Electrical contractors feed main switchboards from 800 kVA transformers through bundles of parallel cables, which take up space and days of work. They need a rigid straight section of busbar trunking, without outlets, carrying three phases, a full neutral and earth. Sections hang indoors in dusty plant rooms with occasional splashes, and run for decades with only their joints checked.

It must fit our existing joint kit. The kit takes five equal blades in the order earth, L1, L2, L3, neutral, 95 mm high, 4 to 6.5 mm thick and 18 mm apart. They stand 115 mm out of the housing, with the outer 60 mm bare. Each has three lengthwise keyhole slots, 24 mm long, 12 mm wide with a 14 mm eye, 27 mm apart and centred 28 mm from the tip. Side plates, drilled to suit the section, take M6 screws 20 mm beyond the housing on faces 128 mm apart. It must be impossible to join a section end for end or upside down. Hangers are flat 41 mm strut, with clamps for a 6 mm ledge.

We are trunking makers. We can pay for five new moulds at most, and two fitters assemble each section at a bench.

| Item | Target or limit |
|---|---|
| Volume | 1,200 a year |
| Length over blades | 1500 mm |
| Cross-section | at most 150 wide x 160 high |
| Mass | at most 55 kg |
| Rating | 1250 A, 400 V, 50 Hz; insulated for 1000 V, 8 kV impulse |
| Switchboard's fault level | 42 kA for 1 s, 88 kA peak; to earth 25 kA for 1 s |
| Rise in a 50 °C room | conductors 70 K, housing 55 K |
| Ambient | -15 to 50 °C |
| Protection, joints covered | IP54 |
| Load midway between hangers 1.5 m apart | 900 N |
| Standard | IEC 61439-6 |
| Works cost | at most €700 |

**Design reasoning**

**What 88 kA does to five bars**

Two things size this section: the heat at 1250 A and the force in a fault. For wide, close bars the force is at most μ0·i²/(2h) = 1.26e-6 × 88,000² / (2 × 0.095) = 51 kN per metre. The bars' finite width brings that to about 42.

The simplest layout keeps the bars at the joint's 18 mm pitch all the way, in air. The force is then still some 30 N/mm. A 95 x 4.76 bar has a section modulus of 359 mm³, so at 200 MPa it spans only √(12 × 359 × 200 / 30) = 169 mm. That means at least seven insulating combs inside the housing, and 13 mm of air as the heat path out of the middle bar.

I lay the bars face to face instead, with thin film between them, and clamp the stack. The film passes heat far better than air, and the bars support each other. They fan out to 18 mm only at the ends.

**Bars**

Copper strip 95 x 4.76 (3/16 inch stock) gives 452 mm² and 2.8 A/mm². At about 103 °C a bar has 50 µΩ per metre, so three phases lose 3 × 1250² × 50e-6 = 235 W per metre. Aluminium for the same loss needs about 740 mm², or 7.8 mm of thickness, and the joint stops at 6.5. Copper 6 mm thick would add 8 kg to a section of about 50 kg, which breaks the mass limit and costs more.

All five bars use the same strip, punched and tinned. The centre bar is straight. Its neighbours step out by 12.24 mm, and the earth and neutral bars by 24.48 mm, on 25° slopes with 5 mm inside bends.

**Film, and room to grow**

Each live bar is wrapped in two 0.25 mm layers of polyester film, so two phases have 1.0 mm between them. Two folded film channels, one inside the other, enclose the four live bars and bring the edges to 1.5 mm.

I considered bonding the stack into a solid block. In a fault, however, a phase bar heats by some 57 K while the neutral stays cool, and grows 57 × 17e-6 × 635 = 0.6 mm more at each end. That would shear the bond, so the stack stays dry and slides film on film. In the fans, moulded fillers sit between outer and inner bars and are bonded to the outer one only. Their slopes stand 0.8 mm along the run from the inner bar's.

**A housing that is also the clamp**

The fanned blades are 77 mm wide over their outer faces and the lined stack is about 29. A straight extrusion must clear the blades, so its webs stand 92 mm apart inside and something must fill the space beside the stack. Solid aluminium fillers would weigh 13.6 kg. Two hollow truss profiles weigh under 5, and the difference would take the section past 55 kg. Each has two legs that land 26 mm above and below the bars' middle, near the quarter points of the face, which spreads the pressure.

Four extrusions, two covers and two webs, would need four seams and 44 screws at the pitch I want. For the cost target I use two L-shaped halves in 6063-T6, with two seams and 22 M6 screws. Both are extruded, sawn, drilled and powder coated, with contact faces masked.

At each seam a thick strap on one half is pulled between the core and a small heel on the other half. The slit behind it is 2 mm wide and never shuts. On the lower left the heel's middle is 11.5 mm from the screw and 20.5 mm from the profile's toe, so 7.5 kN of screw force puts 7.5 × 11.5/20.5 = 4.2 kN on the core. The upper right gives 4.0. Allowing for bending I count 3.6. Two rows at 117.5 mm then give 2 × 3.6/0.1175 = 61 kN per metre, or about 0.65 MPa on the bars, against 42 kN per metre from the fault.

The upper right seam has eleven screws. The lower left has six from the left and five M6 x 90 tie screws from the right, which enter blind threads in the same strap. Bars, film and extrusions all vary, so a shim of 0.3 to 1.21 mm, chosen for each section, brings the core to the jaws' width.

Perimeter and recesses give 0.62 m² of skin per metre. At about 11.5 W/m²K, 235 W lifts it by some 33 K.

**Earth without a joint to maintain**

The earth bar lies bare and tinned against a tinned truss profile for 980 mm, and that profile's toes press on bare jaws of the upper half. The clamp that holds the stack thus makes the earth bond. An M6 screw through a copper spacer near the far end is a second bond.

**The two mouths**

At each end a compression-moulded SMC spacer holds the five bars at 18 mm. In a fault the bands above and below its slots keep the blades from spreading. Bands 4 mm high beside the rings would carry an estimated 92 MPa, while SMC breaks at some 60 to 90 MPa in tension and about twice that in bending. I make them 10 mm high, which raises each band's section from 42 to 99 mm² and brings the stress to about 92 × 42/99 = 39 MPa. They cover half of the hollows in the housing's decks, where nothing has to pass. Each bar passes through a rubber ring with a bead, so it can slide and stay sealed. A foam gasket, squeezed from 5 to 3.4 mm, seals the spacer to the housing.

Between the webs and the outer bars sit four BMC clamp blocks, moulded to the slope. All four come from one mould, as do both spacers. With fillers and rings that makes four moulds.

Z-shaped flanges, sawn from one extrusion and milled, carry the ears for the side plates and a claw that holds the spacer. On the earth side the M6 nuts are 55 mm above and below the middle. On the neutral side the lower one is dropped by 8 mm. If a section is turned round, over or both, at least one of its two side plates then doesn't fit.

Midway between hangers a joint sees 900 × 1.5/4 + 330 × 1.5²/8 = 430 N·m. The flange's riser seats on the housing's end and takes the thrust, which leaves each stud 2 kN at most.

**Bench order**

The core is laid up in a press, where the shim is chosen and the blocks' epoxy cures. The lower half lies on its right web, so the fitters lay in the pressure profile, core and earth profile from above. The upper half hooks over the right web and is pushed home, and the screws are tightened from the middle outward. Spacers, flanges and rating plate follow. Screws, washers, clinch studs and clinch nuts are bought.

**Check**

- Volume of 1,200: suits extrusion dies and four moulds. Mould limit of five met.
- Length: met, 1500 mm.
- Cross-section: met, 134 x 145 mm over the flange ribs, against 150 x 160.
- Mass: met. My first estimate was 45 kg; adding up the pieces gives just under 50, against 55.
- Joint and hanger sizes: met; the blades are 95 x 4.76 mm at 18 mm, stand 115 mm out with 63 mm bare and have the kit's slots. The M6 nuts are 20 mm out on faces 128 mm apart, and both ledges are 6 mm high. The left one is two layers with a gap of up to 0.6 mm, which a hanger's clamp can close.
- Wrong-way joining: met by the dropped nuts.
- Temperature rise: to be tested. I estimate 53 K at the bars and 33 K at the housing.
- Fault level: to be tested. The spacer's bands carry an estimated 39 MPa, against 60 at which the weakest SMC tears. The clamp averages nearly 1.5 times the fault force, but midway between screws it falls to about 40 kN per metre, short of the fault's 42. Closer screws or stiffer straps must lift it above the fault force before the test.
- Earth fault: to be tested.
- Insulation: to be tested. Bare blades have 13.2 mm of air between them. The weak place is the fanned neutral, which has 0.5 mm of film and 2.1 mm of air beside the jaws.
- IP54, ambient range and IEC 61439-6 as a whole: to be tested.
- 900 N: worked out above, to be tested on a joint.
- Decades with only the joints checked: not shown. The clamp force lost to creep, and the ageing of film and rubber at about 103 °C, have to be worked out and tested.
- Two fitters: the bench order has yet to be tried and timed.
- Cost: not costed, so €700 isn't shown; pieces and bench hours have to be added up before release. Two halves instead of four, stock strip, shared moulds and sawn flanges serve it.

Two more points stay open, and one trade-off remains. The first turn of a tie screw's thread works at about the aluminium's proof stress; steel thread inserts, which aren't in the model yet, must relieve it. The stress in the spacer's bands is only an estimate, still to be worked out at the glands' corners, and a band that tore would let the blades arc at the mouth. No section may go out until the bands have passed the fault test, which comes first. And the core can't be repaired on site; a failed section is replaced whole.

design.py (build123d, millimetres) builds the pieces and their assembly, and ends with product, the parts list, where each made piece names the folder of its shop programs. Its other words: bodies: what moves as one, the first standing still; joins: how the copies of a body hold; joints: a tree, each at 0 in the pose drawn; cables: drawn only; order: each copy with the way it comes from, and how far; show: about six seconds of the product at work; part_of: the larger machine; carries: the load of its use; yearly: how many are made in a year; spec: the ratings, loads, sizes and flows of such a product; tools: tool points with their payload; tolerances: datums, sizes and fits that matter, by piece. Part 1 of 2:

FILE: design.py
"""Straight feeder section of sandwich busbar trunking: 1250 A at 400 V, insulated for 1000 V, five copper bars.

The bars lie face to face in a dry stack, where each can grow by itself, and fan out into slotted blades at both ends.
The housing is two L-shaped halves, screwed together at the lower left and the upper right, which clamp the stack.
x runs across the section, y along it from its middle, z up from the underside.
"""
from math import radians, sin, tan

from build123d import *


SIDES = (-1, 1)  # left, right; near end, far end; below, above

# Housing
WIDTH = 132
HEIGHT = 145
LENGTH = 1270
END = LENGTH / 2
WALL = 3
RECESS = 17
WEB_OUT = WIDTH / 2 - RECESS
WEB_IN = WEB_OUT - WALL
AXIS_Z = 72  # middle of the bars
DIE_R = 0.5  # corners of the extrusions
ROOT_R = 2.5  # where lips and covers leave a web
BOND = 0.15  # of epoxy between an outer bar and its fillers and clamp blocks
BED = 0.8  # least epoxy paste under the tails of the clamp blocks, and the air behind them
CORE_X = WEB_IN - BED

# Bars: PE, L1, L2, L3, N from -x to +x
BAR_COUNT = 5
BAR_H = 95
BAR_T = 4.76  # half-hard stock strip, 3/16 inch
BAR_R = 0.5  # the strip's eased edges spare the film
BLADE_PITCH = 18
BLADE_X = (BAR_COUNT - 1) * BLADE_PITCH / 2 + BAR_T / 2  # outer faces of the outer blades
BLADE_OUT = 115
BAR_END = END + BLADE_OUT
SLOT_L = 24  # the maker's own bar end: three keyhole slots for sleeved M8 bolts
SLOT_W = 12
SLOT_EYE = 14
SLOT_BLEND = 3
SLOT_PITCH = 27
SLOT_COUNT = 3
SLOT_Y = BAR_END - 28
FAN_Y = END - 75  # where the offsets run out into the blades
FAN_ANGLE = 25
FAN_R = 5  # inside the bends

# Insulation
WRAP_T = 0.5  # two layers of polyester film with their adhesive
WRAP_END = END + 52
WRAP_H = BAR_H + 2 * WRAP_T
WRAP_W = BAR_T + 2 * WRAP_T
STACK_PITCH = WRAP_W
STACK_HALF = BAR_COUNT * STACK_PITCH / 2
STACK_L = 1000  # the lined length
LINER_T = WRAP_T
LINER_X = STACK_HALF + LINER_T
EARTH_WRAP_L = 80  # the earth bar is wrapped only where it leaves the housing
EARTH_LINER_X = STACK_HALF - STACK_PITCH  # its inner face, on L1
EARTH_LINER_L = STACK_L + 30  # it runs on into the fans
APRON_W, APRON_L, APRON_R = 79, 130, 3  # the stack liner runs on over and under the fanned bars
APRON_RELIEF = 3  # beside its folds
APRON_Y = (STACK_L + APRON_L) / 2 + APRON_RELIEF
CORE_HALF = WRAP_H / 2 + 2 * LINER_T
# The liners are channels, one inside the other: x of the wall's inner face and of the legs' tips, inner height, length
EARTH_LINER = (-EARTH_LINER_X, STACK_HALF - LINER_T, WRAP_H, EARTH_LINER_L)
STACK_LINER = (-STACK_HALF, EARTH_LINER_X + LINER_T, WRAP_H + 2 * LINER_T, STACK_L)

# Profiles between stack and jaws; their z counts from the middle of the bars
SHIM_T = 0.61  # chosen for each section from 0.3 to 1.21: it takes up what bars, film and extrusions stray
PRESS_X = LINER_X + SHIM_T
EARTH_X = STACK_HALF - WRAP_T  # the earth bar's bare face
PRESS_L = STACK_L - 20  # the liners run past the sawn ends
LEG_W, LEG_Z = 4, 26  # where a leg stands on its haunch
HAUNCH_T, HAUNCH_H = 8, 42
TOE_Z, TOE_H, TOE_OUT = 46.5, 4, 1
CHORD_T = 2.5
CELL_R = 1.5
GUIDE_L, GUIDE_PLAY = 2, 0.3  # over the earth bar's edges

# Covers, decks and lips
DECK_Z = AXIS_Z - CORE_HALF  # the stack stands here
HEADROOM = 1  # the upper deck puts no load on the film
ROOF_Z = AXIS_Z + CORE_HALF + HEADROOM
DECK_T = 2.5
EDGE_DOWN = 9
EDGE_R = 2
BEAD_OUT, BEAD_H = 0.8, 4  # drip bead along the turned-down edges
EDGE_IN = WIDTH / 2 - WALL
LIP_Z = 6
NOSE_R = 1.5
LIP_GAP = 0.6  # between the left lip's nose and the bottom cover
SOLE_R = 50  # where that gap runs out
FLUTE_R = 4  # under the left strap: it evens the metal's flow through the die

# Each web has a jaw along both edges, which bears on the core. Its free jaw is a strap clamp: the seam screws
# pull between the core and a heel on the other half's rail, and the slit behind the strap never shuts
JAW_T = 8
JAW_X = WEB_OUT - JAW_T
JAW_DZ = 42  # the jaws begin so far above and below the middle of the bars
HEEL_H = 4
SLIT = 2
STRAP_Z = DECK_Z - 1  # a strap is thick up to here, from the outer face of the nearer cover
LEFT_STRAP_T, RIGHT_STRAP_T = 20, 14  # the left one holds the tie screws' blind threads
LEFT_RAIL_X = WEB_OUT - LEFT_STRAP_T - SLIT
RIGHT_RAIL_X = WEB_OUT - RIGHT_STRAP_T - SLIT
RAIL_T = 10
TOP_GAP = 0.5  # over the right web: the upper half stands on its left web alone

# Fasteners
M6, M6_CORE, M6_CLEAR = 6, 5, 7  # clearance to ISO 273, coarse
SCREW_L, TIE_L, EARTH_SCREW_L = 35, 90, 22
CAP_HEAD = (10, 6, 5)  # ISO 4762 M6: head across, head high, key
WASHER = (6.4, 14, 1.2)  # NF E 25-514 M6, medium series: bore, outside, thick
CONICAL = (6.4, 14, 1.5)  # DIN 6796 M6, pressed flat
CLINCH_D, CLINCH_H, CLINCH_HOLE, CLINCH_SHANK = 11, 4, 8.7, 0.9  # self-clinching nut M6
STUD_L, STUD_HEAD_D, STUD_HEAD_H = 15, 9.4, 1.3  # heavy-duty self-clinching stud M6
SOCKET_NUT = (10, 9, 6.1, 3.5)  # M6, for a key of 6: across, high, width and depth of the socket

# Seam screws along the lower lip
SEAM_Z = 16.5  # from the outer face of the nearer cover
SEAM_COUNT = 6
SEAM_PITCH = 235  # from the near end; the last screw closes the row
SEAM_END_Y = END - 95  # at the clamp blocks
SEAM_Y = [*(n * SEAM_PITCH - SEAM_END_Y for n in range(SEAM_COUNT - 1)), SEAM_END_Y]

# Midway between them, tie screws come through the lower deck from the right and draw the same strap.
# The seam along the upper right has a screw at each place of both rows
TIE_Y = [(a + b) / 2 for a, b in zip(SEAM_Y, SEAM_Y[1:])]
CLAMP_Y = sorted(SEAM_Y + TIE_Y)
TIE_X = WEB_OUT - LEFT_STRAP_T  # where their threads begin
TIE_THREAD, TIE_DRILLED = 12, 15

# Seals in the slits of both seams, and baffles in the hollow decks
SEAL_W, SEAL_T = 15, 3
SEAL_OFF = DECK_Z - SEAL_W / 2 - SEAM_Z  # its middle, from the row of screws
UPPER_HOLLOW_W = WEB_IN + RIGHT_RAIL_X - RAIL_T
LOWER_HOLLOW_W = JAW_X + LEFT_RAIL_X - RAIL_T
HOLLOW_H = DECK_Z - DECK_T - WALL
BAFFLE_T = 10
BAFFLE_OVER = 1  # all round
BAFFLE_Y = END - 70

# End flanges; their y counts outward from the housing's end, their z from the middle of the bars
FLANGE_H = 144
EAR_X = 64
EAR_T = 4
EAR_OUT = 35
EAR_R = 2
EAR_NUT_Y = 20  # M6, for the joint's side plates
EAR_NUT_PITCH = 110
RISER_T = 5  # its back seats on the ends of covers and lips
SEAT_STOCK = 0.3  # milled off the riser at these seats
RIB_X = 67
RIB_Y = 1
RIB_R = 1.8
RIB_GAP = 64
FOOT_T = 5
FOOT_L = 20
FOOT_H = 116
FOOT_R = 5  # at its root
STUD_Y = 11.5  # set back from the rib, since a clinch stud needs this much web to the end
STUD_PITCH = 55
CLAW_X = WEB_OUT - 4.5  # reaches over the end spacer's ledge
CLAW_T = 3.5
CLAW_LEAD = 2  # draws the spacer onto its gasket
EARTH_NUTS = (-EAR_NUT_PITCH / 2, EAR_NUT_PITCH / 2)
EARTH_STUDS = (-STUD_PITCH / 2, STUD_PITCH / 2)

KEY_DROP = 8
NEUTRAL_NUTS = (EARTH_NUTS[0] - KEY_DROP, EARTH_NUTS[1])
NEUTRAL_STUDS = (EARTH_STUDS[0], EARTH_STUDS[1] - KEY_DROP)

# End spacers and their gaskets
SLOT_PLAY = 0.8  # all round each wrapped bar
SPACER_PLAY = 0.5  # to each flange
SPACER_W = 2 * (WEB_OUT - SPACER_PLAY)
SPACER_H = 121  # leaves bands 10 high beside the glands, which hold the blades together in a fault
SPACER_T = 9.5
SPACER_R = 3
HORN_H, HORN_R = 143, 1  # they cover the seams' ends; four, so that one mould serves both mouths
HORN_X = (LEFT_RAIL_X - SLIT, RIGHT_RAIL_X - SLIT)  # below, above
PIP_D, PIP_H, PIP_R = 4.5, 2.5, 1.5
PIP_PITCH = (3 * BLADE_PITCH, 102)
GASKET_T = 5
GASKET_SET = 3.4  # as squeezed
GASKET_W = 2 * (WEB_OUT + SPACER_PLAY)  # its edges press on the flanges
LEDGE_T = 3
CLAW_Y = GASKET_SET + LEDGE_T
TEETH_W = (BAR_COUNT - 1) * BLADE_PITCH
TEETH_H = 91
TEETH_L = 20
CELL_W, CELL_H, CELL_PITCH, CELL_ROWS = 4.5, 25.5, 29, 3  # cored cells of the teeth
GLAND, GLAND_L = 2, 6.5  # room for a slot seal all round each bar, sunk into the spacer's face
CHEEK_X = BLADE_X + WRAP_T + GLAND + 0.3  # the cheeks shield the roots of the outer blades
CHEEK_T, CHEEK_L = 2.5, 7
DRAFT = 1

# Slot seals
RING_L = 5.5
RING_LAND = 1
RING_SQUEEZE = 0.5  # a fifth of the wall
RING_Z = SPACER_T - GLAND_L + RING_L / 2

# Clamp blocks between the webs and the fanned bars; their y counts outward from the housing's end
BLOCK_H = 72
BLOCK_T = CORE_X - LINER_X - BOND
BLOCK_R = 3
BLOCK_WALL = 5
BLOCK_TAIL_T = CORE_X - BLADE_X - WRAP_T - BED
BLOCK_FLOAT = 2  # only its slope locates a block: it slides so far either way, until its lugs are flush with the profiles' toes
BARE_SHIFT = WRAP_T / sin(radians(FAN_ANGLE))  # blocks and fillers lie so much further along the bare earth bar's slopes
BLOCK_TOE = -BLOCK_FLOAT - 2
BLOCK_SHOULDER = FAN_Y - END - (WRAP_W / 2 + BED) * tan(radians(FAN_ANGLE / 2)) + (BED - BOND) / sin(radians(FAN_ANGLE))
BLOCK_NECK = BLOCK_SHOULDER - (BLOCK_T - BLOCK_TAIL_T) / tan(radians(FAN_ANGLE))
BLOCK_HEEL = PRESS_L / 2 + BLOCK_FLOAT - END
BLOCK_LUG_L = 60  # above and below, the jaws bear on them
BLOCK_LUG_X = JAW_X - CORE_X
BLOCK_CELL_L, BLOCK_CELL_H, BLOCK_CELL_ROWS, BLOCK_CELL_COLUMNS = 26, 18, 3, 2
BLOCK_REBATE_L, BLOCK_REBATE = 20, 1.5  # clear of the studs' heads

# Fillers between the outer and the inner bar of each fan
FILLER_H = 80
FILLER_NOSE, FILLER_TAIL = 42, 10  # inward and outward from the end of the offsets
FILLER_SLIP = 0.8  # along the run, between its slope and the inner bar's, which grows 0.6 in a fault

# Earth bond and rating plate
EARTH_Y = END - 50
EARTH_DZ = 10
EARTH_CLEAR = 8  # in the web
EARTH_SPACER_D, EARTH_BORE = 20, 6.4
EARTH_SPACER_L = WEB_IN - BLADE_X  # proud of the clamp block, so that the screw clamps metal only
SPIGOT_D, SPIGOT_L, SPIGOT_R = CLINCH_HOLE - 0.2, 3.5, 0.2  # in the earth bar's hole, behind the clinch nut
EARTH_CHAMFER = 0.3
EARTH_POCKET = EARTH_SPACER_D + 2 * BLOCK_FLOAT  # through the clamp block
PLATE_L, PLATE_H, PLATE_T, PLATE_R = 100, 60, 0.76, 3  # on the right web
PLATE_Y = 200 - END


def span(x0, x1, z0, z1, mode=Mode.ADD):
    """A rectangle between two widths and two heights, in the open sketch."""
    with Locations(((x0 + x1) / 2, (z0 + z1) / 2)):
        Rectangle(abs(x1 - x0), abs(z1 - z0), mode=mode)


def round_wrap(room):
    """A wrapped bar's section with so much room all round, in the open sketch."""
    RectangleRounded(WRAP_W + 2 * room, WRAP_H + 2 * room, BAR_R + WRAP_T + room)


def bar_path(place, half):
    """Corners of a bar's middle line. place counts bars from the centre one; x = 0 is its plane in the stack."""
    offset = place * (BLADE_PITCH - STACK_PITCH)
    start = FAN_Y - abs(offset) / tan(radians(FAN_ANGLE))
    far = [(0, start), (offset, FAN_Y), (offset, half)] if place else [(0, half)]
    return [(x, -y) for x, y in reversed(far)] + far


def bar_body(place, half, cover=0):
    """The bar's section, grown by cover, along its middle line."""
    corners = bar_path(place, half)
    with BuildPart() as body:
        with BuildLine():
            FilletPolyline(corners, radius=FAN_R + BAR_T / 2) if place else Line(corners)
        with BuildSketch(Plane.XZ.offset(half)):
            with Locations((corners[0][0], 0)):
                RectangleRounded(BAR_T + 2 * cover, BAR_H + 2 * cover, BAR_R + cover)
        sweep()
    return body.part


def keyhole():
    """A slot about its middle; its narrow end points along +x, to the blade's tip."""
    eye_x, end_x = (SLOT_EYE - SLOT_L) / 2, (SLOT_L - SLOT_W) / 2
    with BuildSketch() as slot:
        SlotCenterPoint(((eye_x + end_x) / 2, 0), (end_x, 0), SLOT_W)
        with Locations((eye_x, 0)):
            Circle(SLOT_EYE / 2)
        fillet(slot.vertices().sort_by_distance((0, 0))[:2], SLOT_BLEND)
    return slot.sketch


def slotted_bar(place):
    slot = keyhole()
    with BuildPart() as bar:
        add(bar_body(place, BAR_END))
        with BuildSketch(Plane.YZ):
            with Locations((SLOT_Y, 0)):
                with GridLocations(0, SLOT_PITCH, 1, SLOT_COUNT):
                    add(slot)
            mirror(about=Plane.YZ)
        extrude(amount=WIDTH, both=True, mode=Mode.SUBTRACT)
    return bar.part


def film_wrap(place):
    with BuildPart() as wrap:
        add(bar_body(place, WRAP_END, WRAP_T))
        add(bar_body(place, BAR_END), mode=Mode.SUBTRACT)
    return wrap.part


def make_centre_bar():
    """L2, straight."""
    return slotted_bar(0)


def make_inner_bar():
    """L1 and L3."""
    return slotted_bar(1)


def make_neutral_bar():
    return slotted_bar(2)


def make_earth_bar():
    with BuildPart() as bar:
        add(slotted_bar(-2))
        with BuildSketch(Plane.YZ):  # seat of the earth screw's clinch nut
            with Locations((EARTH_Y, EARTH_DZ)):
                Circle(CLINCH_HOLE / 2)
        extrude(amount=-WIDTH, mode=Mode.SUBTRACT)
    return bar.part


def make_centre_wrap():
    return film_wrap(0)


def make_inner_wrap():
    return film_wrap(1)


def make_neutral_wrap():
    return film_wrap(2)


def make_earth_wrap():
    """A sleeve on the root of each earth blade; y = 0 is its outer end."""
    with BuildPart() as wrap:
        with BuildSketch(Plane.XZ):
            round_wrap(0)
            RectangleRounded(BAR_T, BAR_H, BAR_R, mode=Mode.SUBTRACT)
        extrude(amount=EARTH_WRAP_L)
    return wrap.part


def film_channel(wall_x, tip_x, high, length):
    """A channel of film that opens toward +x."""
    with BuildPart() as channel:
        with BuildSketch(Plane.XZ) as section:
            span(wall_x - LINER_T, tip_x, -high / 2 - LINER_T, high / 2 + LINER_T)
            span(wall_x, tip_x, -high / 2, high / 2, Mode.SUBTRACT)
            fillet(section.vertices().group_by(Axis.X)[1], LINER_T)
            fillet(section.vertices().group_by(Axis.X)[0], 2 * LINER_T)
        extrude(amount=length / 2, both=True)
    return channel.part


def make_earth_liner():
    # Lies between the earth bar and L1; its legs cover both edges of the four live bars
    return film_channel(*EARTH_LINER)


def make_stack_liner():
    # Lies on the neutral; its legs lap the earth liner's over their whole width, and end in aprons
    wall_x, tip_x, high, _ = STACK_LINER
    with BuildPart() as liner:
        add(film_channel(*STACK_LINER))
        with BuildSketch(Plane.XY.offset(high / 2), Plane.XY.offset(-CORE_HALF)):
            span(wall_x + APRON_RELIEF, tip_x, -APRON_Y, APRON_Y)
            with GridLocations(0, 2 * APRON_Y, 1, 2):
                RectangleRounded(APRON_W, APRON_L, APRON_R)
        extrude(amount=LINER_T)
    return liner.part


def make_stack_shim():
    # Between stack liner and pressure profile: it brings the core to the jaws' width, so that the straps stand square
    with BuildPart() as shim:
        with BuildSketch():
            RectangleRounded(PRESS_L, WRAP_H, PLATE_R)
        extrude(amount=SHIM_T)
    return shim.part


def truss_profile(deep, guides=False):
    """x = 0 lies on the stack. Two legs lead the jaws' force from the toes to the haunches of the back; a chord ties the toes."""
    with BuildPart() as profile:
        with BuildSketch(Plane.XZ) as section:
            span(0, WALL, 0, CORE_HALF)
            Polygon((WALL, LEG_Z - HAUNCH_H / 2), (HAUNCH_T, LEG_Z), (WALL, LEG_Z + HAUNCH_H / 2), align=None)
            Polygon((HAUNCH_T - LEG_W, LEG_Z), (HAUNCH_T, LEG_Z), (deep, TOE_Z), (deep - LEG_W, TOE_Z), align=None)
            span(deep - TOE_OUT - CHORD_T, deep - TOE_OUT, 0, TOE_Z)
            span(deep - LEG_W, deep, TOE_Z - TOE_H / 2, TOE_Z + TOE_H / 2)
            if guides:
                span(-GUIDE_L, 0, BAR_H / 2 + GUIDE_PLAY, CORE_HALF)
            mirror(about=Plane.XZ)
            fillet(section.face().inner_wires()[0].vertices(), CELL_R)
            fillet(section.face().outer_wire().vertices(), DIE_R)
        extrude(amount=PRESS_L / 2, both=True)
    return profile.part


def make_pressure_profile():
    # Spreads the right web's clamp over the neutral's face, and leads the stack's heat to the jaws
    return truss_profile(JAW_X - PRESS_X)


def make_earth_profile():
    # Does the same on the left. It is tinned and lies on the bare earth bar, which it bonds to the housing from end to end
    return truss_profile(JAW_X - EARTH_X, guides=True)


def fan_wedge(wall=0):
    """The room for a clamp block between the web and the outer bar, less a wall on the bar's side."""
    heel, thick, thin = PRESS_L / 2 - END, BLOCK_T - wall, BLOCK_TAIL_T - wall
    slope = [(-thin, BLOCK_SHOULDER), (-thick, BLOCK_NECK)]
    with BuildPart() as wedge:
        with BuildSketch() as plan:
            Polygon((0, heel), (0, 0), (-thin, 0), *slope, (-thick, heel), align=None)
            fillet([plan.vertices().sort_by_distance(corner)[0] for corner in slope], FAN_R)
        extrude(amount=BLOCK_H, both=True)
    return wedge.part


def block_cells():
    """They core the thick end of a clamp block from the web's side."""
    pitch_y, pitch_z = BLOCK_CELL_L + BLOCK_WALL, BLOCK_CELL_H + BLOCK_WALL
    with BuildPart() as cells:
        with BuildSketch(Plane.YZ):
            with Locations((BLOCK_HEEL + (BLOCK_CELL_COLUMNS * pitch_y + BLOCK_WALL) / 2, 0)):
                with GridLocations(pitch_y, pitch_z, BLOCK_CELL_COLUMNS, BLOCK_CELL_ROWS):
                    RectangleRounded(BLOCK_CELL_L, BLOCK_CELL_H, BLOCK_R)
        extrude(amount=-BLOCK_T, taper=DRAFT)
        add(fan_wedge(BLOCK_WALL), mode=Mode.INTERSECT)
    return cells.part


def make_clamp_block():
    """x = 0 is its back, toward the web; y = 0 at the housing's end, z = 0 at half height."""
    # A pair of these wedges backs the neck and the outer bars of each fan
    parting = Plane.YZ.offset(BLOCK_LUG_X)
    with BuildPart() as block:
        with BuildSketch(parting) as back:
            span(BLOCK_HEEL, BLOCK_TOE, -BLOCK_H / 2, BLOCK_H / 2)
            fillet(back.vertices(), BLOCK_R)
            # Pocket of the earth spacer
            with Locations((EARTH_Y - END - BARE_SHIFT, -EARTH_DZ)):
                Circle(EARTH_POCKET / 2, mode=Mode.SUBTRACT)
        extrude(amount=-BLOCK_T, taper=DRAFT)
        extrude(back.sketch, amount=-BLOCK_LUG_X, taper=DRAFT)
        # The floor of the rebate is a barrier between the flange studs and the outer bar
        with BuildSketch():
            Polygon((0, 0), (-BLOCK_REBATE, 0), (-BLOCK_REBATE, -BLOCK_REBATE_L), (0, -BLOCK_REBATE_L - BLOCK_REBATE), align=None)
        extrude(amount=BLOCK_H, both=True, mode=Mode.SUBTRACT)
        # Lugs
        with BuildSketch(parting):
            with Locations((BLOCK_HEEL + BLOCK_LUG_L / 2, 0)):
                RectangleRounded(BLOCK_LUG_L, BAR_H, BLOCK_R)
        extrude(amount=-BLOCK_T, taper=DRAFT)
        add(fan_wedge(), mode=Mode.INTERSECT)
        add(block_cells(), mode=Mode.SUBTRACT)
    return block.part


def fan_side(place, out):
    """All between the middle plane and a face that lies so far outside that bar's middle line; y = 0 at the end of the offsets."""
    shift = out * tan(radians(FAN_ANGLE / 2))
    bends = [(place * STACK_PITCH + x + out, y - FAN_Y - shift) for x, y in bar_path(place, BAR_END)[-3:-1]]
    reach = BAR_END - FAN_Y
    with BuildPart() as side:
        with BuildSketch() as plan:
            Polygon((0, -reach), (bends[0][0], -reach), *bends, (bends[1][0], reach), (0, reach), align=None)
            for bend, way in zip(bends, SIDES):
                fillet(plan.vertices().sort_by_distance(bend)[0], FAN_R + BAR_T / 2 + way * out)
        extrude(amount=FILLER_H, both=True)
    return side.part


def filler_seat():
    """A filler's flats slide on the inner bar, and its slope stands clear."""
    return Pos(0, -FILLER_SLIP, 0) * fan_side(1, WRAP_W / 2)


def make_fan_filler():
    # Passes the fault force of L1 or L3 on to the outer bar and its clamp block
    with BuildPart() as filler:
        with BuildSketch(Plane.YZ):
            with Locations(((FILLER_TAIL - FILLER_NOSE) / 2, 0)):
                RectangleRounded(FILLER_NOSE + FILLER_TAIL, FILLER_H, BLOCK_R)
        extrude(amount=BLADE_X, taper=DRAFT)
        add(fan_side(2, -WRAP_W / 2 - BOND), mode=Mode.INTERSECT)
        add(filler_seat(), mode=Mode.SUBTRACT)
    return filler.part


def half_outline(deck, axis, edge, rail_x, strap_t):
    """What both halves have, in the open sketch: a cover on z = 0, a hollow deck with its rail at -x, and at +x a web up to that edge."""
    span(-WIDTH / 2, WIDTH / 2, 0, WALL)
    span(WEB_IN, WEB_OUT, 0, edge)
    span(-rail_x, WEB_IN, deck - DECK_T, deck)
    # Rail for the seam screws' threads; its bare heel bonds the halves and stops the squeeze of the seal
    span(-rail_x, RAIL_T - rail_x, 0, deck)
    span(-rail_x - SLIT, -rail_x, 0, WALL + HEEL_H)
    # Fixed jaw, free jaw and strap
    for way, root in zip(SIDES, (deck, edge)):
        tip = axis + way * JAW_DZ
        corners = [(WEB_IN, root), (JAW_X, root), (JAW_X, tip), (WEB_IN, tip - way * (JAW_T - WALL))]
        Polygon(*corners[::way], align=None)
    span(WEB_OUT - strap_t, WEB_OUT, HEIGHT - STRAP_Z, edge)


def round_corners(section, radii):
    """Rounds the corners at the places given by their own radii, and all the others by the die's."""
    fillet(section.vertices() - [section.vertices().sort_by_distance(at)[0] for at in radii], DIE_R)
    for at, radius in radii.items():
        fillet(section.vertices().sort_by_distance(at)[0], radius)


def housing_half(section, studs, strap_holes, rail_x, rail_threads):
    """A length of that section, with seats for the flange studs at these heights and the seam screws' holes at these places."""
    with BuildPart() as half:
        extrude(section, amount=END, both=True)
        with BuildSketch(Plane.YZ.offset(WEB_OUT)):
            with Locations([(y, HEIGHT - SEAM_Z) for y in strap_holes]):
                Circle(M6_CLEAR / 2)
            with Locations([(end * (END - STUD_Y), z) for end in SIDES for z in studs]):
                Circle(M6 / 2)
        extrude(amount=-WEB_OUT, mode=Mode.SUBTRACT)
        with BuildSketch(Plane.YZ.offset(-rail_x)):
            with Locations([(y, SEAM_Z) for y in rail_threads]):
                Circle(M6 / 2)
        extrude(amount=RAIL_T, mode=Mode.SUBTRACT)
    return half.part


def make_lower_housing():
    """Bottom cover and right web in one extrusion."""
    with BuildSketch(Plane.XZ) as section:
        half_outline(DECK_Z, AXIS_Z, HEIGHT - WALL - TOP_GAP, LEFT_RAIL_X, RIGHT_STRAP_T)
        span(JAW_X, WEB_IN, 0, DECK_Z)  # under the tie screws' heads
        span(WEB_OUT, WIDTH / 2, 0, LIP_Z)  # the right lip, for the hangers' clamps
        round_corners(section, {(WEB_OUT, LIP_Z): ROOT_R, (WIDTH / 2, LIP_Z): NOSE_R})
    with BuildPart() as half:
        add(housing_half(section.sketch, [AXIS_Z + z for z in NEUTRAL_STUDS], CLAMP_Y, LEFT_RAIL_X, SEAM_Y))
        # The tie screws pass through web and rail
        with Locations(Plane.YZ.offset(WEB_OUT)):
            with Locations([(y, SEAM_Z) for y in TIE_Y]):
                Hole(M6_CLEAR / 2, WEB_OUT + LEFT_RAIL_X)
    return half.part


def make_upper_housing():
    """Top cover and left web in one extrusion. It lies on its top face, z = 0."""
    axis, lip, sole = HEIGHT - AXIS_Z, HEIGHT - LIP_Z, HEIGHT - WALL
    with BuildSketch(Plane.XZ) as section:
        # Turned-down edges with their beads
        span(EDGE_IN, WIDTH / 2, 0, EDGE_DOWN)
        with Locations((WIDTH / 2, EDGE_DOWN)):
            Polygon((0, 0), (0, -BEAD_H), (BEAD_OUT, BEAD_OUT - BEAD_H), (BEAD_OUT, 0), align=None)
        mirror(about=Plane.YZ)
        half_outline(HEIGHT - ROOF_Z, axis, sole, RIGHT_RAIL_X, LEFT_STRAP_T)
        # The lip's underside slopes clear of the bottom cover, so that the strap can rock on its heel
        Polygon((WEB_OUT, lip), (WIDTH / 2, lip), (WIDTH / 2, sole - LIP_GAP), (WEB_OUT, sole), align=None)
        with Locations((WEB_OUT - LEFT_STRAP_T / 2, sole)):
            Circle(FLUTE_R, mode=Mode.SUBTRACT)
        round_corners(section, {(WEB_OUT, WALL): ROOT_R, (WEB_OUT, lip): ROOT_R, (WIDTH / 2, lip): NOSE_R, (WEB_OUT, sole): SOLE_R,
                                (-WIDTH / 2, 0): EDGE_R, (WIDTH / 2, 0): EDGE_R})
    with BuildPart() as half:
        add(housing_half(section.sketch, [axis - z for z in EARTH_STUDS], SEAM_Y, RIGHT_RAIL_X, CLAMP_Y))
        # Blind threads for the tie screws
        for d, deep in ((M6_CORE, TIE_DRILLED), (M6, TIE_THREAD)):
            with BuildSketch(Plane.YZ.offset(TIE_X)):
                with Locations([(y, HEIGHT - SEAM_Z) for y in TIE_Y]):
                    Circle(d / 2)
            extrude(amount=deep, mode=Mode.SUBTRACT)
        with BuildSketch(Plane.YZ.offset(WEB_OUT)):
            with Locations((EARTH_Y, axis - EARTH_DZ)):
                Circle(EARTH_CLEAR / 2)
        extrude(amount=-WALL, mode=Mode.SUBTRACT)
    return half.part


def flange_blank():
    """A Z section. x = 0 lies on the web, y = 0 at the housing's end, z = 0 at half height."""
    ear, rib = EAR_X - WEB_OUT, RIB_X - WEB_OUT
    with BuildPart() as blank:
        with BuildSketch() as section:
            span(0, FOOT_T, -FOOT_L, CLAW_Y)
            span(0, ear, -SEAT_STOCK, RISER_T)
            span(ear, rib, RIB_Y, RISER_T)
            span(ear - EAR_T, ear, RISER_T, EAR_OUT)
            span(CLAW_X - WEB_OUT, FOOT_T, CLAW_Y, CLAW_Y + CLAW_T)
            chamfer(section.vertices().sort_by_distance((CLAW_X - WEB_OUT, CLAW_Y))[0], CLAW_LEAD)
            round_corners(section, {(rib, RIB_Y): RIB_R, (rib, RISER_T): RIB_R})
        extrude(amount=FLANGE_H / 2, both=True)
    return blank.part


def drilled_flange(studs, nuts):
    """A flange with holes for its studs and ear nuts at these heights."""
    ear, rib = EAR_X - WEB_OUT, RIB_X - WEB_OUT
    with BuildPart() as flange:
        add(flange_blank())
        # The foot is cut back to lie between lip and cover, which leaves the riser's two seats; the ear's corners are rounded
        with BuildSketch(Plane.YZ) as contour:
            span(-FOOT_L, 0, 0, FOOT_H / 2)
            span(0, EAR_OUT, 0, FLANGE_H / 2)
            fillet(contour.vertices().sort_by_distance((0, FOOT_H / 2))[0], FOOT_R)
            fillet(contour.vertices().sort_by_distance((EAR_OUT, FLANGE_H / 2))[0], EAR_R)
            mirror(about=Plane.XZ)
        extrude(amount=rib, both=True, mode=Mode.INTERSECT)
        # The rib is cut away beside the studs
        with BuildSketch(Plane.YZ.offset(ear)):
            span(0, EAR_OUT, -RIB_GAP / 2, RIB_GAP / 2)
        extrude(amount=rib - ear, mode=Mode.SUBTRACT)
        with Locations(Plane.YZ.offset(FOOT_T)):
            with Locations([(-STUD_Y, z) for z in studs]):
                Hole(M6_CLEAR / 2, FOOT_T)
        with Locations(Plane.YZ.offset(ear)):
            with Locations([(EAR_NUT_Y, z) for z in nuts]):
                Hole(CLINCH_HOLE / 2, EAR_T)
    return flange.part


def make_end_flange():
    """For both ends of the earth side."""
    return drilled_flange(EARTH_STUDS, EARTH_NUTS)


def make_far_neutral_flange():
    return drilled_flange(NEUTRAL_STUDS, NEUTRAL_NUTS)


def make_near_neutral_flange():
    with BuildPart() as flange:
        add(make_far_neutral_flange())
        mirror(about=Plane.XY, mode=Mode.REPLACE)
    return flange.part


def spacer_slots():
    """The room for the wrapped bars, up to the glands. It widens toward the teeth's tips, which leads the blades in."""
    deep = TEETH_L + SPACER_T - GLAND_L
    with BuildPart() as slots:
        with BuildSketch(Plane.XY.offset(-TEETH_L)):
            with GridLocations(BLADE_PITCH, 0, BAR_COUNT, 1):
                round_wrap(SLOT_PLAY + deep * tan(radians(DRAFT)))
        extrude(amount=deep, taper=DRAFT)
    return slots.part


def horned_plate(wide):
    """The outline of spacer and gasket: it covers webs and decks, and leaves half of the decks' hollows open."""
    with BuildSketch() as plate:
        Rectangle(wide, HORN_H)
        for up, x in zip(SIDES, HORN_X):
            span(-x, x, up * SPACER_H / 2, up * HORN_H / 2, Mode.SUBTRACT)
        fillet(plate.vertices(), HORN_R)
    return plate.sketch


def make_end_spacer():
    """A slotted plate with teeth between the bars. z = 0 is the gasket's face; the teeth point to -z."""
    with BuildPart() as spacer:
        extrude(horned_plate(SPACER_W), amount=LEDGE_T, taper=DRAFT)
        with BuildSketch(Plane.XY.offset(LEDGE_T)):
            RectangleRounded(2 * (CLAW_X - SPACER_PLAY), SPACER_H - 1, SPACER_R)
        extrude(amount=SPACER_T - LEDGE_T, taper=DRAFT)
        # Cheeks
        with BuildSketch(Plane.XY.offset(SPACER_T)):
            RectangleRounded(2 * (CHEEK_X + CHEEK_T), BAR_H, SPACER_R)
            Rectangle(2 * CHEEK_X, SPACER_H, mode=Mode.SUBTRACT)
        extrude(amount=CHEEK_L, taper=DRAFT)
        # Pips on the bands
        with BuildSketch(Plane.XY.offset(SPACER_T)):
            with GridLocations(*PIP_PITCH, 2, 2):
                Circle(PIP_D / 2)
        extrude(amount=PIP_H, taper=DRAFT)
        fillet(spacer.edges(Select.LAST).group_by(Axis.Z)[-1], PIP_R)
        # Teeth
        with BuildSketch():
            Rectangle(TEETH_W, TEETH_H)
        extrude(amount=-TEETH_L, taper=DRAFT)
        with BuildSketch(Plane.XY.offset(-TEETH_L)):
            with GridLocations(BLADE_PITCH, CELL_PITCH, BAR_COUNT - 1, CELL_ROWS):
                RectangleRounded(CELL_W, CELL_H, SPACER_R / 2)
        extrude(amount=TEETH_L, taper=DRAFT, mode=Mode.SUBTRACT)
        add(spacer_slots(), mode=Mode.SUBTRACT)
        # Glands of the slot seals
        with BuildSketch(Plane.XY.offset(SPACER_T)):
            with GridLocations(BLADE_PITCH, 0, BAR_COUNT, 1):
                round_wrap(GLAND + GLAND_L * tan(radians(DRAFT)))
        extrude(amount=-GLAND_L, taper=DRAFT, mode=Mode.SUBTRACT)
    return spacer.part


def make_slot_seal():
    """z = 0 is its middle; it is alike both ways."""
    # A rubber ring whose bead grips the wrap, and flexes with it as the bar grows
    with BuildPart() as seal:
        with BuildSketch():
            round_wrap(GLAND)
        extrude(amount=RING_L / 2, both=True)
        for z, room in ((-RING_L, SLOT_PLAY), (-RING_LAND, -RING_SQUEEZE), (RING_LAND, -RING_SQUEEZE), (RING_L, SLOT_PLAY)):
            with BuildSketch(Plane.XY.offset(z / 2)):
                round_wrap(room)
        loft(ruled=True, mode=Mode.SUBTRACT)
    return seal.part


def make_end_gasket():
    # Self-adhesive EPDM foam between the spacer and the ends of webs, decks and seams, from cover to cover
    with BuildPart() as gasket:
        with BuildSketch():
            add(horned_plate(GASKET_W))
            RectangleRounded(2 * JAW_X, 2 * CORE_HALF, SPACER_R, mode=Mode.SUBTRACT)
        extrude(amount=-GASKET_T)
    return gasket.part


def foam_plug(wide):
    # Silicone foam, so that a hollow deck is no flue from joint to joint
    with BuildPart() as plug:
        with BuildSketch():
            RectangleRounded(wide + 2 * BAFFLE_OVER, HOLLOW_H + 2 * BAFFLE_OVER, DIE_R + BAFFLE_OVER)
        extrude(amount=BAFFLE_T / 2, both=True)
    return plug.part


def make_baffle():
    return foam_plug(UPPER_HOLLOW_W)


def make_lower_baffle():
    return foam_plug(LOWER_HOLLOW_W)


def ring(bore, outside, thick):
    with BuildPart() as part:
        with BuildSketch():
            Circle(outside / 2)
            Circle(bore / 2, mode=Mode.SUBTRACT)
        extrude(amount=thick)
    return part.part


def make_earth_spacer():
    """z = 0 lies on the web."""
    # A second, bolted bond between housing and earth bar; its spigot keeps it in line with the nut
    with BuildPart() as spacer:
        with BuildSketch():
            Circle(EARTH_SPACER_D / 2)
        extrude(amount=EARTH_SPACER_L)
        with BuildSketch(Plane.XY.offset(EARTH_SPACER_L)):
            Circle(SPIGOT_D / 2)
        extrude(amount=SPIGOT_L)
        Hole(EARTH_BORE / 2)
        face, shoulder, tip = spacer.edges().filter_by(GeomType.CIRCLE).group_by(Axis.Z)
        root, rim = shoulder.sort_by(SortBy.RADIUS)
        chamfer([*face, rim, *tip], EARTH_CHAMFER)
        fillet(root, SPIGOT_R)
    return spacer.part


def make_rating_plate():
    with BuildPart() as plate:
        with BuildSketch():
            RectangleRounded(PLATE_L, PLATE_H, PLATE_R)
        extrude(amount=PLATE_T)
    return plate.part


def make_seam_seal():
    """x runs along the row of screws, z = 0 lies on the rail."""
    # Self-adhesive EPDM foam: the strap squeezes it by a third, square on, and it seals round each screw
    with BuildPart() as seal:
        with BuildSketch():
            with Locations((0, SEAL_OFF)):
                Rectangle(LENGTH, SEAL_W)
            with Locations([(-y, 0) for y in CLAMP_Y]):
                Circle(M6_CLEAR / 2, mode=Mode.SUBTRACT)
        extrude(amount=SEAL_T)
    return seal.part


def cap_screw(length):
    head, high, key = CAP_HEAD
    with BuildPart() as screw:
        Cylinder(head / 2, high, align=(Align.CENTER, Align.CENTER, Align.MIN))
        Cylinder(M6 / 2, length, align=(Align.CENTER, Align.CENTER, Align.MAX))
        rims = screw.edges().filter_by(GeomType.CIRCLE).sort_by(Axis.Z)
        chamfer([rims[0], rims[-1]], M6 / 10)
        with BuildSketch(Plane.XY.offset(high)):
            RegularPolygon(key / 2, 6, major_radius=False)
        extrude(amount=-0.55 * high, mode=Mode.SUBTRACT)
    return screw.part


def make_housing_screw():
    return cap_screw(SCREW_L)


def make_tie_screw():
    return cap_screw(TIE_L)


def make_earth_screw():
    return cap_screw(EARTH_SCREW_L)


def make_washer():
    return ring(*WASHER)


def make_conical_washer():
    # Keeps the stack and the earth joints pressed through heat cycles
    return ring(*CONICAL)


def make_flange_stud():
    # Clinched into the web from inside, so that no thread points at a bar
    with BuildPart() as stud:
        Cylinder(STUD_HEAD_D / 2, STUD_HEAD_H, align=(Align.CENTER, Align.CENTER, Align.MAX))
        Cylinder(M6 / 2, STUD_L, align=(Align.CENTER, Align.CENTER, Align.MIN))
        chamfer(stud.edges().sort_by(Axis.Z)[-1], M6 / 10)
    return stud.part


def make_flange_nut():
    across, high, socket, deep = SOCKET_NUT
    with BuildPart() as nut:
        add(ring(M6, across, high))
        chamfer(nut.edges().group_by(Axis.Z)[-1].sort_by(SortBy.RADIUS)[-1], M6 / 10)
        with BuildSketch(Plane.XY.offset(high)):
            RegularPolygon(socket / 2, 6, major_radius=False)
        extrude(amount=-deep, mode=Mode.SUBTRACT)
    return nut.part


def make_clinch_nut():
    with BuildPart() as nut:
        Cylinder(CLINCH_D / 2, CLINCH_H, align=(Align.CENTER, Align.CENTER, Align.MIN))
        Cylinder(CLINCH_HOLE / 2, CLINCH_SHANK, align=(Align.CENTER, Align.CENTER, Align.MAX))
        Hole(M6 / 2)
    return nut.part


# Places
MIDDLE = Pos(0, 0, AXIS_Z)
OVER = Rot(0, 180, 0)


def on_side(side, x, y, z):
    """A place x from the middle plane on that side, its z axis pointing outward and its x axis along the run."""
    return Plane((side * x, y, z), x_dir=(0, side, 0), z_dir=(side, 0, 0)).location


def in_stack(place):
    return Pos(place * STACK_PITCH, 0, AXIS_Z)


# Near left, far left, near right, far right
CORNERS = [MIDDLE * turn * Pos(0, END, 0) for turn in (Rot(0, 0, 180), OVER, Rot(180, 0, 0), Rot(0, 0, 0))]
SHIFTS = [BARE_SHIFT, BARE_SHIFT, 0, 0]
MOUTHS = [Plane((0, end * (END + GASKET_SET), AXIS_Z), x_dir=(-end, 0, 0), z_dir=(0, end, 0)).location for end in SIDES]
HALVES = [Location(), Pos(0, 0, HEIGHT) * OVER]  # lower, upper
SEAM_SEATS = [half * on_side(-1, WEB_OUT, y, SEAM_Z) for half, row in zip(HALVES, (SEAM_Y, CLAMP_Y)) for y in row]
TIE_SEATS = [on_side(1, WEB_OUT, y, SEAM_Z) for y in TIE_Y]
CLAMP_SEATS = SEAM_SEATS + TIE_SEATS
ON_WASHERS = Pos(0, 0, WASHER[2] + CONICAL[2])
FOOT_SEATS = [on_side(side, WEB_OUT + FOOT_T, end * (END - STUD_Y), AXIS_Z + z)
              for side, studs in zip(SIDES, (EARTH_STUDS, NEUTRAL_STUDS)) for end in SIDES for z in studs]
EAR_SEATS = [on_side(side, EAR_X - EAR_T, end * (END + EAR_NUT_Y), AXIS_Z + z)
             for side, nuts in zip(SIDES, (EARTH_NUTS, NEUTRAL_NUTS)) for end in SIDES for z in nuts]
SPRING_SEATS = [seat * Pos(0, 0, WASHER[2]) for seat in CLAMP_SEATS] + FOOT_SEATS
EARTH_SEAT = on_side(-1, WEB_OUT, EARTH_Y, AXIS_Z + EARTH_DZ)


def in_deck(wall_x, wide, end):
    """A baffle's place in a half whose hollow reaches so wide from that wall."""
    return Pos(wall_x - wide / 2, end * BAFFLE_Y, WALL + HOLLOW_H / 2) * Rot(90, 0, 0)


def behind(seat, grip):
    return seat * Pos(0, 0, -grip) * OVER

if __name__ == "__main__":
    inner_bar, inner_wrap, earth_wrap = make_inner_bar(), make_inner_wrap(), make_earth_wrap()
    seal, baffle, lower_baffle = make_seam_seal(), make_baffle(), make_lower_baffle()
    flange, spacer, gasket, block = make_end_flange(), make_end_spacer(), make_end_gasket(), make_clamp_block()
    screw, tie_screw, washer, conical_washer = make_housing_screw(), make_tie_screw(), make_washer(), make_conical_washer()
    stud, flange_nut, clinch_nut = make_flange_stud(), make_flange_nut(), make_clinch_nut()
    filler, slot_seal = make_fan_filler(), make_slot_seal()
    assembly = Compound(children=[
        HALVES[0] * make_lower_housing(),  # Lower housing-1
        HALVES[1] * make_upper_housing(),  # Upper housing-1
        in_stack(-2) * make_earth_bar(),  # Earth bar-1
        in_stack(-1) * OVER * inner_bar,  # Inner bar-1
        in_stack(0) * make_centre_bar(),  # Centre bar-1
        in_stack(1) * inner_bar,  # Inner bar-2
        in_stack(2) * make_neutral_bar(),  # Neutral bar-1
        *[corner * Pos(BLADE_X - BAR_T / 2, WRAP_END - END, 0) * earth_wrap for corner in CORNERS[:2]],  # Earth wrap
        in_stack(-1) * OVER * inner_wrap,  # Inner wrap-1
        in_stack(0) * make_centre_wrap(),  # Centre wrap-1
        in_stack(1) * inner_wrap,  # Inner wrap-2
        in_stack(2) * make_neutral_wrap(),  # Neutral wrap-1
        MIDDLE * make_earth_liner(),  # Earth liner-1
        MIDDLE * OVER * make_stack_liner(),  # Stack liner-1
        Pos(-EARTH_X, 0, AXIS_Z) * OVER * make_earth_profile(),  # Earth profile-1
        on_side(1, LINER_X, 0, AXIS_Z) * make_stack_shim(),  # Stack shim-1
        Pos(PRESS_X, 0, AXIS_Z) * make_pressure_profile(),  # Pressure profile-1
        *[half * on_side(-1, x, 0, SEAM_Z) * seal for half, x in zip(HALVES, (LEFT_RAIL_X, RIGHT_RAIL_X))],  # Seam seal
        *[corner * Pos(CORE_X, shift, 0) * block for corner, shift in zip(CORNERS, SHIFTS)],  # Clamp block
        *[corner * Pos(0, FAN_Y - END - shift, 0) * filler for corner, shift in zip(CORNERS, SHIFTS)],  # Fan filler
        *[HALVES[0] * in_deck(JAW_X, LOWER_HOLLOW_W, end) * lower_baffle for end in SIDES],  # Lower baffle
        *[HALVES[1] * in_deck(WEB_IN, UPPER_HOLLOW_W, end) * baffle for end in SIDES],  # Baffle
        *[mouth * gasket for mouth in MOUTHS],  # End gasket
        *[mouth * spacer for mouth in MOUTHS],  # End spacer
        *[mouth * slot * Pos(0, 0, RING_Z) * slot_seal
          for mouth in MOUTHS for slot in GridLocations(BLADE_PITCH, 0, BAR_COUNT, 1)],  # Slot seal
        *[corner * Pos(WEB_OUT, 0, 0) * flange for corner in CORNERS[:2]],  # End flange
        CORNERS[2] * Pos(WEB_OUT, 0, 0) * make_near_neutral_flange(),  # Near neutral flange-1
        CORNERS[3] * Pos(WEB_OUT, 0, 0) * make_far_neutral_flange(),  # Far neutral flange-1
        *[seat * washer for seat in CLAMP_SEATS],  # Washer
        *[seat * conical_washer for seat in SPRING_SEATS],  # Conical washer
        *[seat * ON_WASHERS * screw for seat in SEAM_SEATS],  # Housing screw
        *[seat * ON_WASHERS * tie_screw for seat in TIE_SEATS],  # Tie screw
        *[seat * Pos(0, 0, -FOOT_T - WALL) * stud for seat in FOOT_SEATS],  # Flange stud
        *[seat * Pos(0, 0, CONICAL[2]) * flange_nut for seat in FOOT_SEATS],  # Flange nut
        *[seat * OVER * clinch_nut for seat in EAR_SEATS],  # Ear nut
        behind(EARTH_SEAT, WALL) * make_earth_spacer(),  # Earth spacer-1
        behind(EARTH_SEAT, WALL + EARTH_SPACER_L + BAR_T) * clinch_nut,  # Earth nut-1
        EARTH_SEAT * conical_washer,  # Earth washer-1
        EARTH_SEAT * Pos(0, 0, CONICAL[2]) * make_earth_screw(),  # Earth screw-1
        on_side(1, WEB_OUT, PLATE_Y, AXIS_Z) * make_rating_plate(),  # Rating plate-1
    ])


def copies(name, first, last):
    return [f"{name}-{n}" for n in range(first, last + 1)]


def put(names, way, travel):
    return {"put": names, "from": way, "travel": travel}


def made(name, material, finish, **more):
    return {name: {"folder": name.lower().replace(" ", "_"), "material": material, "finish": finish, **more}}


def thread(start, end, male=False):
    return {"male": male, "d": M6, "pitch": 1, "from": start, "to": end}


LEFT, RIGHT, NEAR, FAR = [-1, 0, 0], [1, 0, 0], [0, -1, 0], [0, 1, 0]
POWDER = "#b6b9bf paint"
MOULDED = "#4a4c50 plastic"
# Each bar with its wraps
POLES = {"PE": ("Earth bar-1", "Earth wrap-1", "Earth wrap-2"), "L1": ("Inner bar-1", "Inner wrap-1"),
         "L2": ("Centre bar-1", "Centre wrap-1"), "L3": ("Inner bar-2", "Inner wrap-2"), "N": ("Neutral bar-1", "Neutral wrap-1")}
# What carries a clamp block and a filler, in the order of the corners
FAN_SEATS = ["Earth bar-1", "Earth bar-1", "Neutral wrap-1", "Neutral wrap-1"]
LOWER, UPPER = "Lower housing-1", "Upper housing-1"
# In the order of the corners, each with the half whose web it lies on
FLANGES = {"End flange-1": UPPER, "End flange-2": UPPER, "Near neutral flange-1": LOWER, "Far neutral flange-1": LOWER}
TIE_THREADS = [thread([TIE_X, y, HEIGHT - SEAM_Z], [TIE_X + TIE_THREAD, y, HEIGHT - SEAM_Z]) for y in TIE_Y]
HOOK_ON = [[-13, 0, 0], [0, 0, 7], [-WIDTH, 0, 0]]  # the upper half's turned-down edge passes over the right web


def rail_threads(x, row):
    return [thread([-x, y, SEAM_Z], [RAIL_T - x, y, SEAM_Z]) for y in row]


def pole_steps(pole):
    bar, *wraps = POLES[pole]
    nut = [put(["Earth nut-1"], RIGHT, 10)] if pole == "PE" else []
    return [{"put": [bar]}, *nut, {"put": wraps, "in_place": "wound"}]


def lay_pole(pole):
    return [{"group": pole, "steps": pole_steps(pole)}, put([f"@{pole}"], RIGHT, WIDTH)]


def half_steps(n, half, studs, baffle, inside):
    return [{"put": [half]}, put(studs, inside, 25), put([f"Seam seal-{n}"], inside, 50),
            *(put([name], way, END - BAFFLE_Y + BAFFLE_T) for name, way in zip(copies(baffle, 1, 2), (NEAR, FAR)))]


def screw_steps(screws, first_seat, outside):
    last_seat = first_seat + len(screws) - 1
    return [*(put(copies(name, first_seat, last_seat), outside, 40) for name in ("Washer", "Conical washer")), put(screws, outside, WIDTH)]


def slot_seals(n):
    return copies("Slot seal", BAR_COUNT * (n - 1) + 1, BAR_COUNT * n)


def mouth_steps(n, way):
    return [{"group": f"spacer {n}", "steps": [{"put": [f"End spacer-{n}"]}, put(slot_seals(n), way, 30),
                                               put([f"End gasket-{n}"], [-v for v in way], 30)]},
            put([f"@spacer {n}"], way, BLADE_OUT + 2 * TEETH_L)]


def flange_steps(n, flange):
    pair = (2 * n - 1, 2 * n)
    outside, inside = (LEFT, RIGHT) if FLANGES[flange] == UPPER else (RIGHT, LEFT)
    return [{"group": f"flange {n}", "steps": [{"put": [flange]}, put(copies("Ear nut", *pair), inside, 25)]},
            put([f"@flange {n}"], outside, 40),
            put(copies("Conical washer", *(len(CLAMP_SEATS) + k for k in pair)), outside, 40),
            put(copies("Flange nut", *pair), outside, 40)]


product = {
    "name": "Busbar trunking straight section",
    "yearly": 1200,
    "part_of": "busbar trunking run",
    "pieces": {
        **made("Lower housing", "aluminium 6063-T6", POWDER, threads=rail_threads(LEFT_RAIL_X, SEAM_Y)),
        **made("Upper housing", "aluminium 6063-T6", POWDER, threads=rail_threads(RIGHT_RAIL_X, CLAMP_Y) + TIE_THREADS),
        **made("End flange", "aluminium 6063-T6", POWDER),
        **made("Near neutral flange", "aluminium 6063-T6", POWDER),
        **made("Far neutral flange", "aluminium 6063-T6", POWDER),
        **made("Pressure profile", "aluminium 6063-T6", "aluminium"),
        **made("Earth profile", "aluminium 6063-T6", "tin"),
        **made("Earth bar", "copper ETP", "tin"),
        **made("Inner bar", "copper ETP", "tin"),
        **made("Centre bar", "copper ETP", "tin"),
        **made("Neutral bar", "copper ETP", "tin"),
        **made("Earth spacer", "copper ETP", "tin"),
        **made("Earth wrap", "insulation winding", "black plastic"),
        **made("Inner wrap", "insulation winding", "black plastic"),
        **made("Centre wrap", "insulation winding", "black plastic"),
        **made("Neutral wrap", "insulation winding", "black plastic"),
        **made("Stack liner", "polyester film", "white plastic"),
        **made("Earth liner", "polyester film", "white plastic"),
        **made("Stack shim", "aluminium 5052-H32", "aluminium"),
        **made("Clamp block", "BMC", MOULDED),
        **made("Fan filler", "BMC", MOULDED),
        **made("End spacer", "SMC", MOULDED),
        **made("End gasket", "foam", "black rubber"),  # closed-cell EPDM
        **made("Seam seal", "foam", "black rubber"),  # closed-cell EPDM
        **made("Slot seal", "rubber EPDM", "black rubber"),  # peroxide cured for 130 C, 50 Shore A
        **made("Baffle", "foam", "black rubber"),  # silicone foam
        **made("Lower baffle", "foam", "black rubber"),  # silicone foam
        **made("Rating plate", "aluminium 5052-H32", "aluminium"),
        # All M6 screws and nuts take 9 N m, 7.5 kN; the screws go in with sealant under the head and on the thread
        "Housing screw": {"bought": f"ISO4762 M6x{SCREW_L}", "finish": "zinc steel"},
        "Tie screw": {"bought": f"ISO4762 M6x{TIE_L}", "finish": "zinc steel"},
        "Earth screw": {"bought": f"ISO4762 M6x{EARTH_SCREW_L}"},  # it and its washer are black zinc plated
        "Washer": {"bought": "plain washer NF E 25-514 M6", "material": "mild steel S235", "finish": "zinc steel", "grams": 1.1},
        "Conical washer": {"bought": "conical washer DIN 6796 M6", "material": "spring steel", "finish": "zinc steel", "grams": 1.4},
        "Earth washer": {"bought": "black conical washer DIN 6796 M6", "material": "spring steel", "finish": "blackened steel",
                         "grams": 1.4},
        "Flange stud": {"bought": f"self-clinching stud HFH M6x{STUD_L}", "material": "bolt steel 23MnB4", "finish": "zinc steel",
                        "grams": 3.5, "threads": [thread([0, 0, WALL], [0, 0, STUD_L], male=True)]},
        "Flange nut": {"bought": "hexagon socket nut M6", "material": "bolt steel 23MnB4", "finish": "zinc steel", "grams": 3.5,
                       "threads": [thread([0, 0, 0], [0, 0, SOCKET_NUT[1] - SOCKET_NUT[3]])]},
        "Ear nut": {"bought": "CLINCH M6"},
        "Earth nut": {"bought": "CLINCH M6"},
    },
    # A feeder section is rigid: it has no axis, door or handle. In service it lies on the run's hangers.
    "bodies": {"frame": []},
    "joints": [],
    "joins": [
        *([bar, wrap, "glue"] for bar, *wraps in POLES.values() for wrap in wraps),
        # A tough, filled epoxy for 130 C; it joins no bar to another, and none to the housing
        *([f"{name}-{n}", seat, "glue"] for name in ("Clamp block", "Fan filler") for n, seat in enumerate(FAN_SEATS, 1)),
        *([block, "Stack liner-1", "glue"] for block in copies("Clamp block", 3, 4)),
        ["Earth liner-1", "Earth bar-1", "glue"],  # self-adhesive, so that L1 slides film on film
        ["Stack shim-1", "Pressure profile-1", "glue"],  # tacked on at its edges
        # The split housing grips the profiles' toes, and the dry stack between them
        ["Earth profile-1", UPPER, "clamp"],
        ["Pressure profile-1", LOWER, "clamp"],
        # Rubber adhesive keeps each seal in its gland; on the wrap it has a wipe of silicone grease
        *([seal, f"End spacer-{n}", "glue"] for n in (1, 2) for seal in slot_seals(n)),
        *([f"End gasket-{n}", f"End spacer-{n}", "glue"] for n in (1, 2)),
        ["Seam seal-1", LOWER, "glue"],
        ["Seam seal-2", UPPER, "glue"],
        *([name, LOWER, "glue"] for name in copies("Lower baffle", 1, 2)),
        *([name, UPPER, "glue"] for name in copies("Baffle", 1, 2)),
        *([flange, half, "glue"] for flange, half in FLANGES.items()),
        # Studs and nuts are clinched: the sheet flows into a groove in their shanks
        *([stud, UPPER, "press"] for stud in copies("Flange stud", 1, 4)),
        *([stud, LOWER, "press"] for stud in copies("Flange stud", 5, 8)),
        *([nut, flange, "press"] for n, flange in enumerate(FLANGES, 1) for nut in copies("Ear nut", 2 * n - 1, 2 * n)),
        ["Earth nut-1", "Earth bar-1", "press"],
        ["Rating plate-1", LOWER, "glue"],  # an adhesive film
    ],
    # Supply: 3 x 400 V, 50 Hz, 1250 A from the section before, blade to blade through L1, L2, L3 and N, 452 mm2 each.
    # The breaker that feeds the run protects it; the joint's covers shut in the blades before it is made live.
    # Earth: the bare PE bar lies on the tinned earth profile over 92000 mm2, and the profile's toes on the upper half's bare
    # jaws, all under the clamp. Earth screw and spacer are a second bond. The screws press both bare heels on the other half.
    # Each flange's foot and the web under it are bare, as are the ears round their nuts.
    # Heat: 2.8 A/mm2 loses 235 W a metre, which film, profiles and deck pass on; bars rise 53 K, the housing 33 K.
    # Clamp: each strap puts about half of a screw's 7.5 kN on the core; two rows at a pitch of 117.5 give 62 kN a metre.
    # That is 130 MPa in a strap, 0.65 MPa on the film's faces, 1.7 under a profile's legs, and none on the bars' edges.
    # Growth: a bar outgrows the housing by 0.23 an end at -15 C, and a phase by 0.7 more in a fault; it slides film on film
    # in the stack, and through its slot seals.
    # Insulation: 1 mm of film between phases and to earth, 1.5 on the stack's edges; 0.5 mm of film and 2 mm of air
    # beside the fanned neutral; 13 mm of air between bare blades.
    "cables": [],
